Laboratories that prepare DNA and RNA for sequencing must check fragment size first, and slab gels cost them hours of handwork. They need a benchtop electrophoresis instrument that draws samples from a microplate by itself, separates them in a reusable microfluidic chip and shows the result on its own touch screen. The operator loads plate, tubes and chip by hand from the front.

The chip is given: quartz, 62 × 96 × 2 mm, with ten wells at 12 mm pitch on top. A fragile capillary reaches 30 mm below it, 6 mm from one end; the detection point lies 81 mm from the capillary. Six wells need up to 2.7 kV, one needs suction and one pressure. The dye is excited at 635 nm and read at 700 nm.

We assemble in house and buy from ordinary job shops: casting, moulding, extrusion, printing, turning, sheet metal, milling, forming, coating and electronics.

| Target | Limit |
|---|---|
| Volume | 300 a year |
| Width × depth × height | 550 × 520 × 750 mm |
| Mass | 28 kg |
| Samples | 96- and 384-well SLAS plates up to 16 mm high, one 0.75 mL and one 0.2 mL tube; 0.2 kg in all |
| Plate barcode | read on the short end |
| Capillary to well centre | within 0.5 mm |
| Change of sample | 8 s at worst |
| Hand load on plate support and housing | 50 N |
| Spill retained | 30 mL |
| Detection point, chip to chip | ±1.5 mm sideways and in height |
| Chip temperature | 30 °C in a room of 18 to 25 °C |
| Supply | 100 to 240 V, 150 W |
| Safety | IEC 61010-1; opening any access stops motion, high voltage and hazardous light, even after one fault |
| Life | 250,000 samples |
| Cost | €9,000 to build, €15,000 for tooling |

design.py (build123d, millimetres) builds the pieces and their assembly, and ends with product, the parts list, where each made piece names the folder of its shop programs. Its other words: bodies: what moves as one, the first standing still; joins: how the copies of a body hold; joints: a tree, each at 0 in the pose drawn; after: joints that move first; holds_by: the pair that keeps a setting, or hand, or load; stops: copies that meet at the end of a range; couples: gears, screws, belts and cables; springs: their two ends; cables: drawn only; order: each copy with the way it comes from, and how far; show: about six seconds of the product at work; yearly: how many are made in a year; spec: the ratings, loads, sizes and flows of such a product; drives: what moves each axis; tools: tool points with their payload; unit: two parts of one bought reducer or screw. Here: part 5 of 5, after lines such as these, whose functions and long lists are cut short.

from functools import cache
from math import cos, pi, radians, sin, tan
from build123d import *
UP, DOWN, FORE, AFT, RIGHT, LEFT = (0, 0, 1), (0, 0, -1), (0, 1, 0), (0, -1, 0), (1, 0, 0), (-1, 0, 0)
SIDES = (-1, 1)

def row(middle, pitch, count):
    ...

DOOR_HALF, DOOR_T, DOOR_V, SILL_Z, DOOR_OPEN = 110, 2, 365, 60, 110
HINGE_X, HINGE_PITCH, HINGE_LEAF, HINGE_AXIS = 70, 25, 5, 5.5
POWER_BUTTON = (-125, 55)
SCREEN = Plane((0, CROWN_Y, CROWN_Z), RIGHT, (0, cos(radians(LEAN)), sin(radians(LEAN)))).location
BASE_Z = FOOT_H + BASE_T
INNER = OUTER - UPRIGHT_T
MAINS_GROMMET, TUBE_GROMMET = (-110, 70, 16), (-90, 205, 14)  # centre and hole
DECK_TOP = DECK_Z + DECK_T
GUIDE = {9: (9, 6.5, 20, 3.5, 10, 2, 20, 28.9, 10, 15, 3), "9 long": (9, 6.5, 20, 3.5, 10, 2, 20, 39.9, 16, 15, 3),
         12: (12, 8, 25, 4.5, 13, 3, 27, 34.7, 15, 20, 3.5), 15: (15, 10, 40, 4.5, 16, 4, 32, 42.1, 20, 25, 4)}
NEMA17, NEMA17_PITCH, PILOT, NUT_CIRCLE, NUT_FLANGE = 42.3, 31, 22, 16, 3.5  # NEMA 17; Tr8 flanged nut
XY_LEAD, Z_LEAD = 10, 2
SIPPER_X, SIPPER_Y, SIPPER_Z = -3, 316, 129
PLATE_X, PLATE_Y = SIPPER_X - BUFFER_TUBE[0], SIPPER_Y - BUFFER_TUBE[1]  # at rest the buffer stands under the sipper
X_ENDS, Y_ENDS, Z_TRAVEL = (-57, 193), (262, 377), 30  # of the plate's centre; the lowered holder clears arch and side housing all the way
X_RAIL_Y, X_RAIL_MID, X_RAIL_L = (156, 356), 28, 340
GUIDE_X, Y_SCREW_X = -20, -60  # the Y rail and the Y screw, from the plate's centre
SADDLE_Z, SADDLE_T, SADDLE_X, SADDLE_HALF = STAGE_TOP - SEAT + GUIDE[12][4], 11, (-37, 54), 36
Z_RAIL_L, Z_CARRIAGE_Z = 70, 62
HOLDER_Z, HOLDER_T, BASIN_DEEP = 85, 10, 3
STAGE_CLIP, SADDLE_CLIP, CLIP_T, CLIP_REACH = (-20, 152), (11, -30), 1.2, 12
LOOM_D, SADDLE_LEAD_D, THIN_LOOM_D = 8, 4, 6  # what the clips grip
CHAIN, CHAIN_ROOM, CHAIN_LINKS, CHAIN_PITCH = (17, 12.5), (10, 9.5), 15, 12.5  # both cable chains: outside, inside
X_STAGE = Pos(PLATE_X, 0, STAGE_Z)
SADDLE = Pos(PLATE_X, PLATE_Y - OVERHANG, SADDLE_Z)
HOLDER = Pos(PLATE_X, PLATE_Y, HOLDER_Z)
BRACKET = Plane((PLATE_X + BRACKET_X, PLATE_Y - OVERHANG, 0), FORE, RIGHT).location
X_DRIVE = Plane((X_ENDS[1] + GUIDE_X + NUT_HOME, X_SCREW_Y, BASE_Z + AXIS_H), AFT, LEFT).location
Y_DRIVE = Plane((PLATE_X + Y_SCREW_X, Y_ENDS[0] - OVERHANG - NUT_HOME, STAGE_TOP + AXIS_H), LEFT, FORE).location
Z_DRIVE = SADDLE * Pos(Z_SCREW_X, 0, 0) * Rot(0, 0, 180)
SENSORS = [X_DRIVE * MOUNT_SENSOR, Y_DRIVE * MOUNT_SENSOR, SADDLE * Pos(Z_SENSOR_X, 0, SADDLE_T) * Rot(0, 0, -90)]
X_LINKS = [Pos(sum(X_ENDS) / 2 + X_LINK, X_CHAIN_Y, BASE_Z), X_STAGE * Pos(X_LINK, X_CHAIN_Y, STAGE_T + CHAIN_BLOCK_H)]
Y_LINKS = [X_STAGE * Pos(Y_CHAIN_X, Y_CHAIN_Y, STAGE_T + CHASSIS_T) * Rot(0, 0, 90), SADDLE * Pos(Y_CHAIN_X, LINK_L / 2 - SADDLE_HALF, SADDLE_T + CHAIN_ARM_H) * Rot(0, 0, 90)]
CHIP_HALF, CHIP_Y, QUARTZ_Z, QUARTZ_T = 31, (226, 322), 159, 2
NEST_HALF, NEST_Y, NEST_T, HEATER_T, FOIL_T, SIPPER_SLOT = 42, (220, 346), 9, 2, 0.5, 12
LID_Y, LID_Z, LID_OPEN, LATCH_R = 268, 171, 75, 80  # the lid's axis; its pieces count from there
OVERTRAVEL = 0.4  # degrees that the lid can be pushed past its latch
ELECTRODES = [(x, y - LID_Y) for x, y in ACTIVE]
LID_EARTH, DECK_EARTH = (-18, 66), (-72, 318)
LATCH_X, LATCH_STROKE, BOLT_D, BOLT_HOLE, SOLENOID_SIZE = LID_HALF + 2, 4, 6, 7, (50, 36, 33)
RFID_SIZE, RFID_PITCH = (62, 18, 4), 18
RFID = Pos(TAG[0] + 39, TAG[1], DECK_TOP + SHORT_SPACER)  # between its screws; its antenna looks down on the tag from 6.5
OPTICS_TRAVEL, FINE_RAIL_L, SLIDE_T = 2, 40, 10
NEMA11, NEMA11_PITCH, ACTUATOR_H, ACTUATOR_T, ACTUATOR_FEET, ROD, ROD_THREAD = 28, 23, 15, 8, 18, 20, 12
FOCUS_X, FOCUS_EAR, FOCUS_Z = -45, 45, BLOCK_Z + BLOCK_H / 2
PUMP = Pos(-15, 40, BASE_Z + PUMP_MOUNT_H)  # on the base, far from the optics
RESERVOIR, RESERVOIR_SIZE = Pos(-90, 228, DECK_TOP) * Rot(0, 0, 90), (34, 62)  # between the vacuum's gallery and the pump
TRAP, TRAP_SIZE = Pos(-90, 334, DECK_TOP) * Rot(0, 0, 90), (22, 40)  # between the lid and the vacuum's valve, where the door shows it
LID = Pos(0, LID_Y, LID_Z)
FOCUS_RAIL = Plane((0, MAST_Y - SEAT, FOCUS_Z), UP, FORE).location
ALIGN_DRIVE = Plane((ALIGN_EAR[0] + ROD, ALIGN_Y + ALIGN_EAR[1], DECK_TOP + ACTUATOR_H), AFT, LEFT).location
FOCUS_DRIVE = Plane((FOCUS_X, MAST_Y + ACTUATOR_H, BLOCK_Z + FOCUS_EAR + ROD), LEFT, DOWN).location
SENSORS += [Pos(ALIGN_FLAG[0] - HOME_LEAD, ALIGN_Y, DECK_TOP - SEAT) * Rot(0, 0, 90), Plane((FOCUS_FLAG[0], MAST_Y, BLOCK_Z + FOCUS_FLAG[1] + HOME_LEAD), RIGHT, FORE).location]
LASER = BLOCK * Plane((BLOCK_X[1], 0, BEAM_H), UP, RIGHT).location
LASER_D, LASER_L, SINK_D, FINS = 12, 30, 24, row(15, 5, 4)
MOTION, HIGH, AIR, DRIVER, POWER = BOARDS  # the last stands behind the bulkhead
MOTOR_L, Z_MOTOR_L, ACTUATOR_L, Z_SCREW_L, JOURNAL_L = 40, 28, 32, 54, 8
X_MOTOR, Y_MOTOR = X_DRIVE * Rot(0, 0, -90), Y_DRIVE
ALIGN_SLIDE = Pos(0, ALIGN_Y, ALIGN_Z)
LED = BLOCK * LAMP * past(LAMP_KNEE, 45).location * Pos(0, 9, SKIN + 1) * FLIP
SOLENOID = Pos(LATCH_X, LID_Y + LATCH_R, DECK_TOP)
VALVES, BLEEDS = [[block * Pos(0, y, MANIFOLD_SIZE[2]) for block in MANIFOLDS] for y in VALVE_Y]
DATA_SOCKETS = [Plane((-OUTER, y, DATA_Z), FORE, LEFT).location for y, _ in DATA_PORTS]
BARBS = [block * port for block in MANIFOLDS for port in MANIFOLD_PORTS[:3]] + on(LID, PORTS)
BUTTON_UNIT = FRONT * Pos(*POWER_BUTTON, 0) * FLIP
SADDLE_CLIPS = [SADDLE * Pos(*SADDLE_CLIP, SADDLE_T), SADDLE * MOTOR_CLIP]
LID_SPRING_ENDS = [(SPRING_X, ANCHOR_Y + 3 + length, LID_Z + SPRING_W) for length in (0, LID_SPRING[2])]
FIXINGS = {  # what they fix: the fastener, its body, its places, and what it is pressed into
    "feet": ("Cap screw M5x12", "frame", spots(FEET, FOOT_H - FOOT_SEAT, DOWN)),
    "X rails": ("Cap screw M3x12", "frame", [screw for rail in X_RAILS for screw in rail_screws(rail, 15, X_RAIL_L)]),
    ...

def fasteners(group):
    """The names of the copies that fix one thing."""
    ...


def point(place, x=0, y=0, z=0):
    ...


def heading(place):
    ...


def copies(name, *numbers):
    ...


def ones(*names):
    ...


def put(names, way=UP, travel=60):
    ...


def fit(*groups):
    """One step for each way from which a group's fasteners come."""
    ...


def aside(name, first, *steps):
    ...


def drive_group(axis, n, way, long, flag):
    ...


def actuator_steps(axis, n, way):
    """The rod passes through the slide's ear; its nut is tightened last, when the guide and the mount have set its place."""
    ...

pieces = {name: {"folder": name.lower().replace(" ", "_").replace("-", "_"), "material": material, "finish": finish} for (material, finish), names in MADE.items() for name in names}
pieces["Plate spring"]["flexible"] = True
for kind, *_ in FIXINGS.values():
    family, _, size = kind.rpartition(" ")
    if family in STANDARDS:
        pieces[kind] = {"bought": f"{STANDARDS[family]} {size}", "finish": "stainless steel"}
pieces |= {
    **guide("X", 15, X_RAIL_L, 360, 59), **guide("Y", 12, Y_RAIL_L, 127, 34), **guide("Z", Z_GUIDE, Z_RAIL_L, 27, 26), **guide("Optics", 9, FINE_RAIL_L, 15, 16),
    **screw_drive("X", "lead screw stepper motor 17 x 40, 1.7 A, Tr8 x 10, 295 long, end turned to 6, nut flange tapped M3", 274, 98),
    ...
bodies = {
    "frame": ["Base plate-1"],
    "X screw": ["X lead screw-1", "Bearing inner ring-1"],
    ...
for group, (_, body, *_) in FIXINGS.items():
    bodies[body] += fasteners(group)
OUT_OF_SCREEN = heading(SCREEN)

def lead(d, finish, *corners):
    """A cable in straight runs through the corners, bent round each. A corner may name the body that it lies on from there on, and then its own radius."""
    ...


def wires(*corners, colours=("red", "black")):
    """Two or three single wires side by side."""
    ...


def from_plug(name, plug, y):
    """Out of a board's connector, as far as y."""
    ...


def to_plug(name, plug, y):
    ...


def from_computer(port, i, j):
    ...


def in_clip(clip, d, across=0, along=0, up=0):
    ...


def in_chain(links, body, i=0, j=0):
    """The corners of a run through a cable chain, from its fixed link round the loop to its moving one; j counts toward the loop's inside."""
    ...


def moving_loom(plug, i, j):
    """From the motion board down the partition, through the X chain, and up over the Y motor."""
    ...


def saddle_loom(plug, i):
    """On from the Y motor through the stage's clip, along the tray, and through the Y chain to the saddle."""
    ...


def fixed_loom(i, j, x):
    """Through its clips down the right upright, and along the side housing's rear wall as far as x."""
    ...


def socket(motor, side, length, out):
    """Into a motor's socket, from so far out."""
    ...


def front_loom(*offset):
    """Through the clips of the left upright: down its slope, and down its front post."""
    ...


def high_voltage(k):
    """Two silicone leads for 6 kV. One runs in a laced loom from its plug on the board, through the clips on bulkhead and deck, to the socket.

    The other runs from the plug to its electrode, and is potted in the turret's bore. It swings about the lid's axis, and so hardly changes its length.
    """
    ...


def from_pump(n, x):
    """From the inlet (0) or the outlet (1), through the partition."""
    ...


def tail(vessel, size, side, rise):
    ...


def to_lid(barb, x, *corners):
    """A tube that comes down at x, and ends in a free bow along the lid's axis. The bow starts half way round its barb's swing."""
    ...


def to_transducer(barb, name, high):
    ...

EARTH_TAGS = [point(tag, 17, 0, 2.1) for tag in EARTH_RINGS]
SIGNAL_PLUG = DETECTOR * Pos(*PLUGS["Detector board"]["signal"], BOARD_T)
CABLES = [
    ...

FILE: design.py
    lead(3.5, "grey", *from_computer(1, 1, -1), (105, 185, 370), point(RFID, 36, -14, 40), point(RFID, 36, 0, RFID_SIZE[2] / 2), point(RFID, RFID_PITCH / 2 + 8, 0, RFID_SIZE[2] / 2)),
    *[lead(4, "blue" if k == 0 else "black", *from_computer(5 + k, i, j), point(port, z=-70), point(port, z=-30)) for k, (port, (i, j)) in enumerate(zip(DATA_SOCKETS, ((-1, 0), (-1, 1), (0, 1))))],
    *[lead(1.2, colour, *[(x + 0.6 * s, y + 0.6 * s, z + 0.6 * s) for x, y, z in (*from_computer(0, -1, -1), (-110, 215, 365))], *front_loom(-1.5, 0.9 * s, 0), (2 - INNER + 0.7 * s, 398, POWER_BUTTON[1] + s),
           point(BUTTON_UNIT, 4 * s, 0, -50), point(BUTTON_UNIT, 4 * s, 0, -31)) for s, colour in zip(SIDES, ("white", "black"))],
    lead(3.5, "grey", *from_plug(MOTION, "high voltage", 155), (130, 165, 400), (130, 165, 480), *to_plug(HIGH, "bus", 165)),
    lead(3.5, "grey", *from_plug(MOTION, "pressure", 148), *to_plug(AIR, "bus", 148)),
    *wires(*from_plug(MOTION, "laser", 145), *to_plug(DRIVER, "control", 145)),
    lead(3.5, "black", *from_plug(MOTION, "X motor", 155), *fixed_loom(1, -1, 280), (280, 350, BASE_Z + 6), *socket(X_MOTOR, NEMA17, MOTOR_L, 24)),
    lead(3, "grey", *from_plug(MOTION, "X home", 150), *fixed_loom(1, 1, 276), (276, 345, BASE_Z + 6), (215, 365, 77), point(SENSORS[0], 4.4, -20, 6), point(SENSORS[0], 4.4, -3, 6)),
    lead(3.5, "black", *moving_loom("Y motor", 1, -1), *socket(Y_MOTOR, NEMA17, MOTOR_L, 14)),
    lead(3, "grey", *moving_loom("Y home", -1, -1), point(SENSORS[1], 4.4, 24, 6), point(SENSORS[1], 4.4, 3, 6)),
    lead(3.5, "black", *saddle_loom("Z motor", -1), in_clip(SADDLE_CLIPS[1], SADDLE_LEAD_D, along=28), *socket(Z_DRIVE, NEMA17, Z_MOTOR_L, SADDLE_HALF + CLIP_T + (SADDLE_LEAD_D - NEMA17) / 2)),
    lead(3, "grey", *saddle_loom("Z home", 1), in_clip(SADDLE_CLIPS[0], SADDLE_LEAD_D, 20, -20, 19), in_clip(SADDLE_CLIPS[0], SADDLE_LEAD_D, along=-20),
         in_clip(SADDLE_CLIPS[0], SADDLE_LEAD_D, along=9), point(SENSORS[2], 12, 0, 8), point(SENSORS[2], 5.8, 0, 8)),
    lead(3.5, "black", *from_plug(MOTION, "align", 150), (60, 165, 240), *socket(ALIGN_DRIVE, NEMA11, ACTUATOR_L, 25)),
    lead(3.5, "black", *from_plug(MOTION, "focus", 160), (-20, 175, 340), (FOCUS_X, 250, 340, "align"), *socket(FOCUS_DRIVE, NEMA11, ACTUATOR_L, 25)),
    lead(3, "grey", *from_plug(MOTION, "align home", 160), (125, 150, 215), (-52, 150, 215), point(SENSORS[3], 4.4, 21, 6), point(SENSORS[3], 4.4, 3, 6)),
    lead(3, "grey", *from_plug(MOTION, "focus home", 168), (120, 172, 225), (-45, 178, 205), (*point(SENSORS[4], -4.4, 36, 6), "align"), point(SENSORS[4], -4.4, 3, 6)),
    *wires(*from_plug(MOTION, "latch", 160), (76, 165, 250), (76, 200, 200), (76, 270, 212), point(SOLENOID, 40, 0, 55), point(SOLENOID, 40, 0, SOLENOID_SIZE[2])),
    *wires(*from_plug(MOTION, "lamp", 160), (-66, 175, 230), (*point(LED, z=-30), "focus"), point(LED, z=-4)),
    lead(4, "grey", *from_plug(MOTION, "detector", 160), (*point(SIGNAL_PLUG, y=38, z=2.4), "focus"), point(SIGNAL_PLUG, z=2.4), point(SIGNAL_PLUG, y=-3)),
    *wires(*from_plug(DRIVER, "laser", 170), (60, 215, 345), (*point(LASER, z=48), "focus"), point(LASER, z=LASER_L - 2), colours=("red", "black", "yellow")),
    *[lead(1, colour, *[(x + s, y, z) for x, y, z in from_plug(AIR, "heater", 155)], (s - 68, 165, 200), (s - 68, 242 - s, 158), (-NEST_HALF, 242 - s, 157.2), (0.5 - CHIP_HALF, 242 - s, QUARTZ_Z - HEATER_T - 0.1))
      for s, colour in zip(row(0, 1.8, 4), ("white", "white", "red", "red"))],  # thermistor and heater
    *wires(*from_plug(AIR, "pump", 150), *[(TUBE_GROMMET[0], y, TUBE_GROMMET[1] + 3.2) for y in (140, 45)], point(PUMP, 0, -20, 70), point(PUMP, 0, -20, 28)),
    *[wire for kind, places in (("valve", VALVES), ("bleed", BLEEDS)) for n, valve in enumerate(places, 1) for wire in wires(*from_plug(AIR, f"{kind} {n}", 160), point(valve, z=60), point(valve, z=30))],
    *[cable for k in range(len(ELECTRODES)) for cable in high_voltage(k)],
    lead(2, "green", *from_plug(HIGH, "earth", 215), (-76, 258, 300), (-76, 258, DECK_TOP + 2), (DECK_EARTH[0], 285, DECK_TOP + 2), EARTH_TAGS[2]),
    lead(CHAIN[1], "black", *in_chain(X_LINKS, "X stage")),
    lead(CHAIN[1], "black", *[(*corner, "X stage") if k == 0 else corner for k, corner in enumerate(in_chain(Y_LINKS, "saddle"))]),
    lead(4, "white", *from_pump(0, 2.2), (TUBE_GROMMET[0] + 2.2, 150, 205), point(RESERVOIR, -40, 0, RESERVOIR_SIZE[1] + 28), *tail(RESERVOIR, RESERVOIR_SIZE, -1, 28)[::-1]),
    lead(4, "white", *tail(RESERVOIR, RESERVOIR_SIZE, 1, 28), (*point(BARBS[0], z=22)[:2], DECK_TOP + RESERVOIR_SIZE[1] + 28), point(BARBS[0], z=22), point(BARBS[0], z=5)),
    lead(4, "white", *from_pump(1, -2.2), point(BARBS[3], z=40), point(BARBS[3], z=5)),
    lead(4, "white", *to_transducer(BARBS[1], "vacuum", 270)),
    lead(4, "white", *to_transducer(BARBS[4], "pressure", 290)),
    lead(4, "white", point(BARBS[2], z=5), point(BARBS[2], z=22), (-87, 310, DECK_TOP + 22), (-87, 310, DECK_TOP + TRAP_SIZE[1] + 22), *tail(TRAP, TRAP_SIZE, -1, 22)[::-1]),
    to_lid(BARBS[6], -100, *tail(TRAP, TRAP_SIZE, 1, 50)),
    to_lid(BARBS[7], -108, point(BARBS[5], z=5), point(BARBS[5], z=28), (*point(BARBS[5], z=28)[:2], 265)),
]

product = {
    "name": "Microfluidic electrophoresis instrument with plate robot",
    "yearly": 300,
    "pieces": pieces,
    "bodies": bodies,
    "joins": [  # all screws of the robot, optics, pump and fans also get threadlocker
        *[[name, fixing[3], "press"] for group, fixing in FIXINGS.items() if len(fixing) > 3 for name in fasteners(group)],
        *[[f"{inner}-{n}", f"{outer}-{n}", "press"] for n in (1, 2) for inner, outer in (("Bearing outer ring", "End block"), ("Bush", "Hinge block"))],
        ["Bearing inner ring-1", "X lead screw-1", "press"], ["Bearing inner ring-2", "Y lead screw-1", "press"],
        *[[post, "Plate holder-1", "press"] for post in copies("Locator post", 1, 2, 3)],
        *[[pin, "Lid-1", "press"] for pin in ("Hinge pin-1", "Hinge pin-2", "Lid post-1")],
        *[[pin, "Deck-1", "press"] for pin in ones("Anchor post", "Beam dump")],
        *[[pin, "Top plate-1", "press"] for pin in copies("Electrode", *range(1, 7)) + copies("O-ring", 1, 2)],
        *[[glass, "Optics block-1", "glue"] for glass in ones("Dichroic mirror", "Excitation filter", "Emission filter")],
        ["Lens-1", "Lens tube-1", "glue"], ["Pinhole-1", "Pinhole cell-1", "glue"], ["Light seal-1", "Pinhole cell-1", "glue"], ["Alignment LED-1", "Lamp bracket-1", "glue"],
        ["Foil heater-1", "Nest-1", "glue"], ["Heater plate-1", "Foil heater-1", "glue"], ["Dust filter-1", "Side housing-1", "glue"], ["Magnet-1", "Lid-1", "glue"],
        ["Mains grommet-1", "Shelf-1", "snap"], ["Loom grommet-1", "Bulkhead-1", "snap"], ["Loom grommet-2", "Bulkhead-1", "snap"], ["Tube grommet-1", "Partition-1", "snap"],
        ["Drip tray-1", "Plate holder-1", "rests"], ["Microplate-1", "Plate holder-1", "rests"], ["Buffer tube-1", "Tube block-1", "rests"], ["Ladder tube-1", "Tube block-1", "rests"], ["Chip-1", "Heater plate-1", "rests"],
    ],
    "joints": [
        {"name": "X", "type": "slide", "on": "frame", "moves": "X stage", "at": point(X_STAGE, GUIDE_X, X_RAIL_Y[1]), "axis": RIGHT, "range": [x - PLATE_X for x in X_ENDS]},
        {"name": "Y", "type": "slide", "on": "X stage", "moves": "saddle", "at": point(SADDLE, GUIDE_X), "axis": FORE, "range": [y - PLATE_Y for y in Y_ENDS]},
        {"name": "Z", "type": "slide", "on": "saddle", "moves": "holder", "at": point(BRACKET, y=Z_CARRIAGE_Z), "axis": UP, "range": [0, Z_TRAVEL]},
        *[{"name": f"{axis} screw", "type": "hinge", "on": body, "moves": f"{axis} screw", "at": point(drive), "axis": heading(drive)}
          for axis, body, drive in (("X", "frame", X_DRIVE), ("Y", "X stage", Y_DRIVE), ("Z", "saddle", Z_DRIVE))],
        {"name": "align", "type": "slide", "on": "frame", "moves": "align", "at": point(ALIGN_SLIDE), "axis": RIGHT, "range": [-OPTICS_TRAVEL, OPTICS_TRAVEL]},
        {"name": "focus", "type": "slide", "on": "align", "moves": "focus", "at": point(FOCUS_RAIL, z=GUIDE[9][4]), "axis": UP, "range": [-OPTICS_TRAVEL, OPTICS_TRAVEL]},
        {"name": "latch", "type": "slide", "on": "frame", "moves": "bolt", "at": point(LID, LATCH_X, LATCH_R), "axis": RIGHT, "range": [0, LATCH_STROKE]},
        {"name": "lid", "type": "hinge", "on": "frame", "moves": "lid", "at": point(LID), "axis": RIGHT, "range": [-OVERTRAVEL, LID_OPEN], "after": {"latch": LATCH_STROKE}, "holds_by": ["Latch bolt-1", "Lid-1"]},
        {"name": "door", "type": "hinge", "on": "frame", "moves": "door", "at": point(SCREEN, 0, DOOR_V, HINGE_AXIS), "axis": RIGHT, "range": [0, DOOR_OPEN], "holds_by": ["Hinge fixed leaf-1", "Hinge moving leaf-1"]},
    ],
    "stops": [
        {"joint": "X", "at": X_ENDS[0] - PLATE_X, "between": ["Nut block-1", "Buffer-2"]}, {"joint": "X", "at": X_ENDS[1] - PLATE_X, "between": ["Nut block-1", "Buffer-1"]},
        {"joint": "Y", "at": Y_ENDS[0] - PLATE_Y, "between": ["Nut block-2", "Buffer-3"]}, {"joint": "Y", "at": Y_ENDS[1] - PLATE_Y, "between": ["Nut block-2", "Buffer-4"]},
        *[{"joint": "Z", "at": end, "between": ["Z carriage-1", pin]} for end, pin in zip((0, Z_TRAVEL), fasteners("Z stops"))],
        *[{"joint": axis, "at": s * OPTICS_TRAVEL, "between": [f"Optics carriage-{n}", pin]} for n, axis in ((1, "align"), (2, "focus")) for s, pin in zip(SIDES, fasteners(f"{axis} stops"))],
        {"joint": "lid", "at": -OVERTRAVEL, "between": ["Lid-1", fasteners("lid rests")[0]]}, {"joint": "lid", "at": LID_OPEN, "between": ["Lid-1", *fasteners("left lid stop")]},
        {"joint": "door", "at": 0, "between": ["Door-1", "Door stop-1"]}, {"joint": "door", "at": DOOR_OPEN, "between": ["Hinge moving leaf-1", "Hinge fixed leaf-1"]},
    ],

    "couples": [{"follows": f"{axis} screw", "drive": axis, "ratio": ratio, "between": ones(f"{axis} lead screw", f"{axis} lead nut"), "unit": True}
                for axis, ratio in (("X", 360 / XY_LEAD), ("Y", -360 / XY_LEAD), ("Z", -360 / Z_LEAD))],
    "drives": [  # at the drivers' currents: X and Y stall at 0.3 N m, Z at 0.11 N m
        {"joint": "X", "by": ["X motor-1", "X lead screw-1"], "rated": 50, "peak": 125, "speed": 100},
        {"joint": "Y", "by": ["Y motor-1", "Y lead screw-1"], "rated": 50, "peak": 125, "speed": 100},
        {"joint": "Z", "by": ["Z motor-1", "Z lead screw-1"], "rated": 100, "peak": 125, "speed": 20},
        {"joint": "align", "by": ["Optics actuator-1", "Actuator rod-1"], "rated": 20, "peak": 30, "speed": 1},
        {"joint": "focus", "by": ["Optics actuator-2", "Actuator rod-2"], "rated": 20, "peak": 30, "speed": 1},
        {"joint": "latch", "by": ["Latch solenoid-1", "Latch bolt-1"], "rated": 12, "peak": 15, "speed": 50},
    ],
    "tools": [{"on": "Plate holder-1", "at": point(HOLDER, z=HOLDER_T), "payload_kg": 0.2}],
    "springs": [
        {"copy": "Lid spring-1", "from": ["frame", LID_SPRING_ENDS[0]], "to": ["lid", LID_SPRING_ENDS[1]]},
        {"copy": "Slide spring-1", "from": ["frame", point(ALIGN_DRIVE, z=ACTUATOR_T)], "to": ["align", point(ALIGN_DRIVE, z=ROD)]},
        {"copy": "Slide spring-2", "from": ["align", point(FOCUS_DRIVE, z=ACTUATOR_T)], "to": ["focus", point(FOCUS_DRIVE, z=ROD)]},
    ],
    "cables": CABLES,
    "order": [
        {"put": ["Base plate-1"]}, *[put([f"Foot-{n}", f"Foot washer-{n}"], DOWN) for n in (1, 2, 3, 4)], *fit("feet"),
        put(copies("Earth terminal", 1, 2)), put(copies("Earth washer", 1, 2)), *fit("earth"),
        *[put([f"Pump mount-{n}", f"Pump mount stud-{n}", f"Pump mount insert-{n}"]) for n in (1, 2, 3, 4)], put("Pump-1"), *fit("pump"),
        put(copies("X rail", 1, 2)), *fit("X rails"), put("X carriage-3", RIGHT, 240), put(copies("X carriage", 1, 2), RIGHT, 200),
        put(["Chain end link-1", "Loom clip-6"]), *fit("X chain's foot", "base clip"),
        aside("saddle", "Saddle-1", *fit("column dowels"), put(ones("Z motor", "Z lead screw", "Z lead nut"), DOWN, 80), *fit("Z motor"), put("Z column-1", RIGHT), *fit("Z column"),
              put("Z rail-1", RIGHT), *fit("Z rail"), put("Z carriage-1", UP, 80), *fit("Z stops"),
              put("Home sensor-3"), *fit("Z sensor"), put("Saddle clip-1"), put("Saddle clip-2", AFT), *fit("saddle clips")),
        aside("stage", "Stage plate-1", put("Y rail-1"), *fit("Y rail"), put("Y carriage-1", FORE, 180), put("Y carriage-2", FORE, 150), put("@saddle", UP, 80), *fit("Y carriages"),
              *drive_group("Y", 2, FORE, 180, "Y home flag-1"), put("Loom clip-3"), *fit("stage clip")),
        put("@stage", UP, 100), *fit("X carriages"), *drive_group("X", 1, LEFT, 320, "Home flag-1"),
        # The holder's pins are pressed on the bench. With its bracket it comes down over the lead screw and along the carriage, and is only screwed there.
        aside("holder", "Plate holder-1", *fit("bracket dowels", "Z flag"), put(copies("Locator post", 1, 2, 3)), put(copies("Plate spring", 1, 2)), *fit("plate springs"),
              put("Tube block-1"), *fit("tube block"), put("Drip tray-1"), put("Z bracket-1", RIGHT), *fit("Z bracket")),
        put("@holder", UP, 80), *fit("Z carriage", "Z nut"),
        aside("chain tray", "Chain tray-1", *fit("tray nuts"), put("Chain end link-3"), *fit("Y chain's foot")), put("@chain tray", RIGHT), *fit("chain tray"),
        put(ones("Chain block", "Chain arm")), *fit("chain arm"), put(copies("Chain end link", 2, 4)), *fit("X chain's head", "Y chain's head"),
        put(ones("Microplate", "Buffer tube", "Ladder tube")), put("Switch block-1"), put("Door switch-1"), *fit("door switch"),
        put("Reader bracket-1"), *fit("reader bracket"), put("Barcode reader-1"), *fit("reader"), put(copies("Wing block", 1, 2)), *fit("wing blocks"),
        aside("top plate", "Top plate-1", put(copies("Electrode", *range(1, 7))), put(copies("O-ring", 1, 2), DOWN), put(copies("Hose barb", 7, 8), LEFT)),
        *[aside(f"{side} hinge", f"Hinge block-{n}", put(f"Bush-{n}", way), *fit(f"{side} lid stop")) for side, n, way in (("left", 1, RIGHT), ("right", 2, LEFT))],
        aside("lid", "Lid-1", put(ones("Lid post", "Magnet"), LEFT), put("@top plate", DOWN), *fit("top plate"), put(["Lid clip-1", "Earth terminal-4"]), put("Earth washer-4"), *fit("lid clip", "lid earth"),
              put("@left hinge", LEFT), put("@right hinge", RIGHT), put("Hinge pin-1", LEFT), put("Hinge pin-2", RIGHT)),
        *[aside(f"{air} manifold", f"Manifold-{n}", put(f"Hose barb-{3 * n - 2}", AFT), put(f"Hose barb-{3 * n - 1}", FORE), put([f"Hose barb-{3 * n}", f"Silencer-{n}"], RIGHT),
                put([f"Valve-{n}", f"Bleed valve-{n}"]), *fit(f"{air} valves")) for n, air in ((1, "vacuum"), (2, "pressure"))],
        aside("laser", "Laser sink-1", put("Laser-1", RIGHT), *fit("laser")),
        aside("pinhole", "Pinhole cell-1", put("Pinhole-1")),
        aside("lens tube", "Lens tube-1", put("Lens-1", DOWN), put("@pinhole"), *fit("pinhole")),
        aside("lamp", "Lamp bracket-1", put("Alignment LED-1", -Vector(heading(LED)))),
        aside("optics", "Optics block-1", *fit("block dowels"), put("Dichroic mirror-1", FORE), put("Excitation filter-1", RIGHT), put("Emission filter-1"), put("@laser", RIGHT), put("@lens tube"), *fit("spigots"),
              put("Objective-1", DOWN), put("@lamp", LEFT), *fit("lamp bracket"), put("Light seal-1"), put(copies("Spacer", 1, 2)), put("Detector board-1"), *fit("detector")),
        *[aside(f"{axis} slide", slide, *fit(f"{axis} flag")) for axis, slide in (("focus", "Focus plate-1"), ("align", "Align slide-1"))],
        aside("mast", "Mast-1", put(["Optics rail-2", "Home sensor-5"], FORE), *fit("focus rail", "focus sensor"), put("Optics carriage-2"), *fit("focus stops"),
              put("@focus slide", FORE), *fit("focus plate"), *actuator_steps("focus", 2, DOWN), put("@optics", FORE, 80), put("Optics cover-1", FORE), *fit("optics block")),
        aside("nest", "Nest-1", put("Foil heater-1"), put("Heater plate-1")),
        # All that is pressed into the deck goes in before anything stands over it.
        aside("deck", "Deck-1", put(ones("Beam dump", "Anchor post")), *fit("lid rests", "left deck dowels", "right deck dowels"),
              put(copies("Optics rail", 1, 3)), *fit("align rails"), put(copies("Optics carriage", 1, 3), LEFT), *fit("align stops"), put("@nest"), *fit("nest"),
              put([*ones("Interlock switch", "Liquid trap", "Vacuum reservoir", "Electrode socket"), *copies("Short spacer", 1, 2), "Home sensor-4", "Earth terminal-3", "Cable clip-5"]),
              put(["Earth washer-3", "RFID reader-1"]), *fit("deck units", "deck earth", "deck clip", "RFID reader"),
              put("@vacuum manifold"), put("@pressure manifold"), *fit("manifolds"),
              put("@align slide"), *fit("align slide"), *actuator_steps("align", 1, LEFT), put("@mast", UP, 80), *fit("mast"),
              {"put": ones("Chip", "Chip caddy", "Chip tag"), "path": [[0, 0, 3.2], [0, 140, 0]]},
              put("@lid", UP, 30), *fit("hinge blocks"), put("Lid spring-1", LEFT, 10), put("Electrode plug-1"), *fit("electrode plug"),
              put(ones("Latch solenoid", "Latch bolt"), RIGHT, 30), *fit("latch")),
        aside("bulkhead", "Bulkhead-1", *fit("standoffs", "clip nuts", "computer nuts", "bulkhead nuts"), put(copies("Loom grommet", 1, 2), FORE), put(ones("Power supply", "Supply terminals"), AFT),
              put("Computer-1", AFT), *fit("supply", "computer"), put(ones(MOTION, HIGH, AIR, DRIVER), FORE), put(ones(POWER), AFT), *fit("boards"), put([*copies("Loom clip", 1, 2), "Cable clip-4"], FORE),
              *fit("loom clips", "wall clip")),
        aside("partition", "Partition-1", *fit("partition nut"), put(["Tube grommet-1", "Loom clip-4"], FORE), *fit("partition clip")),
        aside("shelf", "Shelf-1", *fit("shelf nuts", "head nuts"), put("Mains grommet-1"), put("@partition", DOWN), *fit("partition's head")),
        aside("right upright", "Right upright-1", put("Loom clip-5", LEFT), *fit("upright clip")),
        # The tower is built up on its left upright, which lies flat; the deck stands in it on its dowels, and the right upright closes it from the side.
        aside("tower", "Left upright-1", *fit("base dowels"), put(copies("Cable clip", 1, 2, 3), RIGHT), *fit("front clips"),
              put("@deck", RIGHT, 30), *fit("left deck"), put("@bulkhead", RIGHT, 30), *fit("left bulkhead"),
              put("@shelf", AFT, 130), *fit("left shelf"), put("@right upright", RIGHT, 30), *fit("right deck", "right bulkhead", "right shelf")),
        put("@tower", UP, 120), *fit("uprights", "partition's foot"),
        put("Door stop-1", RIGHT), put("Door stop-2", LEFT), *fit("door stop"),
        put(copies("Rear post", 1, 2), AFT), *fit("posts"), put("Top rail-1", UP, 80), *fit("top rail"),
        aside("left cover", "Left cover-1", put(["Network socket-1", *copies("USB socket", 1, 2)], RIGHT), *fit("data sockets")),
        put("@left cover", LEFT), put("Right cover-1", RIGHT, 180), *fit("cover flanges", "cover sides"), put("Roof-1"), *fit("roof"),
        aside("screen", "Screen frame-1", put(copies("Short spacer", 3, 4), OUT_OF_SCREEN), put(ones("Display", "Touch glass"), OUT_OF_SCREEN), *fit("display"), put("Vent plate-1", -Vector(OUT_OF_SCREEN)), *fit("vent plate")),
        put("@screen", OUT_OF_SCREEN), *fit("screen frame"), put("Hinge bar-1", OUT_OF_SCREEN), *fit("hinge bar"),
        aside("front", "Front panel-1", put("Power button-1", FORE), put("Button nut-1", AFT)), put("@front", FORE), *fit("front panel"),
        aside("door", "Door-1", *fit("door nuts"), put("Door tongue-1", AFT), *fit("door tongue"), *[put([f"Hinge fixed leaf-{n}", f"Hinge moving leaf-{n}"], OUT_OF_SCREEN) for n in (1, 2)], *fit("moving leaves")),
        put("Screen housing-1", OUT_OF_SCREEN), *fit("screen housing", "housing's spacers"), put("@door", FORE), *fit("fixed leaves"),
        aside("side housing", "Side housing-1", put("Dust filter-1", DOWN, 120)), put("@side housing", RIGHT, 180), *fit("side housing"),
        aside("hatch", "Rear hatch-1", *fit("inlet nuts"), put("Mains inlet-1", AFT), *fit("inlet"), put(ones("Line filter", "Filter terminals"), FORE), *fit("line filter")), put("@hatch", AFT, 70), *fit("hatch"),
        aside("rear panel", "Rear panel-1", *[put([f"Fan guard-{n}", f"Fan filter-{n}"], AFT) for n in (1, 2)], put(copies("Fan", 1, 2), FORE), *fit("fans")), put("@rear panel", AFT), *fit("rear panel"),
    ],
    "show": [
        {"move": {"X": -PLATE_X, "Y": Y_ENDS[1] - PLATE_Y}, "seconds": 0.8},
        {"move": {"door": DOOR_OPEN, "latch": LATCH_STROKE}, "seconds": 0.7},
        {"move": {"lid": LID_OPEN}, "seconds": 0.6},
        {"move": {"lid": 0}, "seconds": 0.6},
        {"move": {"door": 0, "latch": 0}, "seconds": 0.6},
        {"move": {"X": 110, "Y": 0}, "seconds": 0.9},
        {"move": {"X": SIPPER_X + 49.5 - PLATE_X, "Y": SIPPER_Y - 31.5 - PLATE_Y}, "seconds": 0.7},
        {"move": {"Z": 26.5, "align": 1, "focus": -1}, "seconds": 0.7},
        {"move": {"Z": 0, "align": 0, "focus": 0}, "seconds": 0.5},
        {"move": {"X": 0, "Y": 0}, "seconds": 0.5},
    ],
    "spec": {"size": [489, 464, 654], "grams": 24500, "volts": 230, "watts": 150, "hot": {"Foil heater-1": 30}},
}
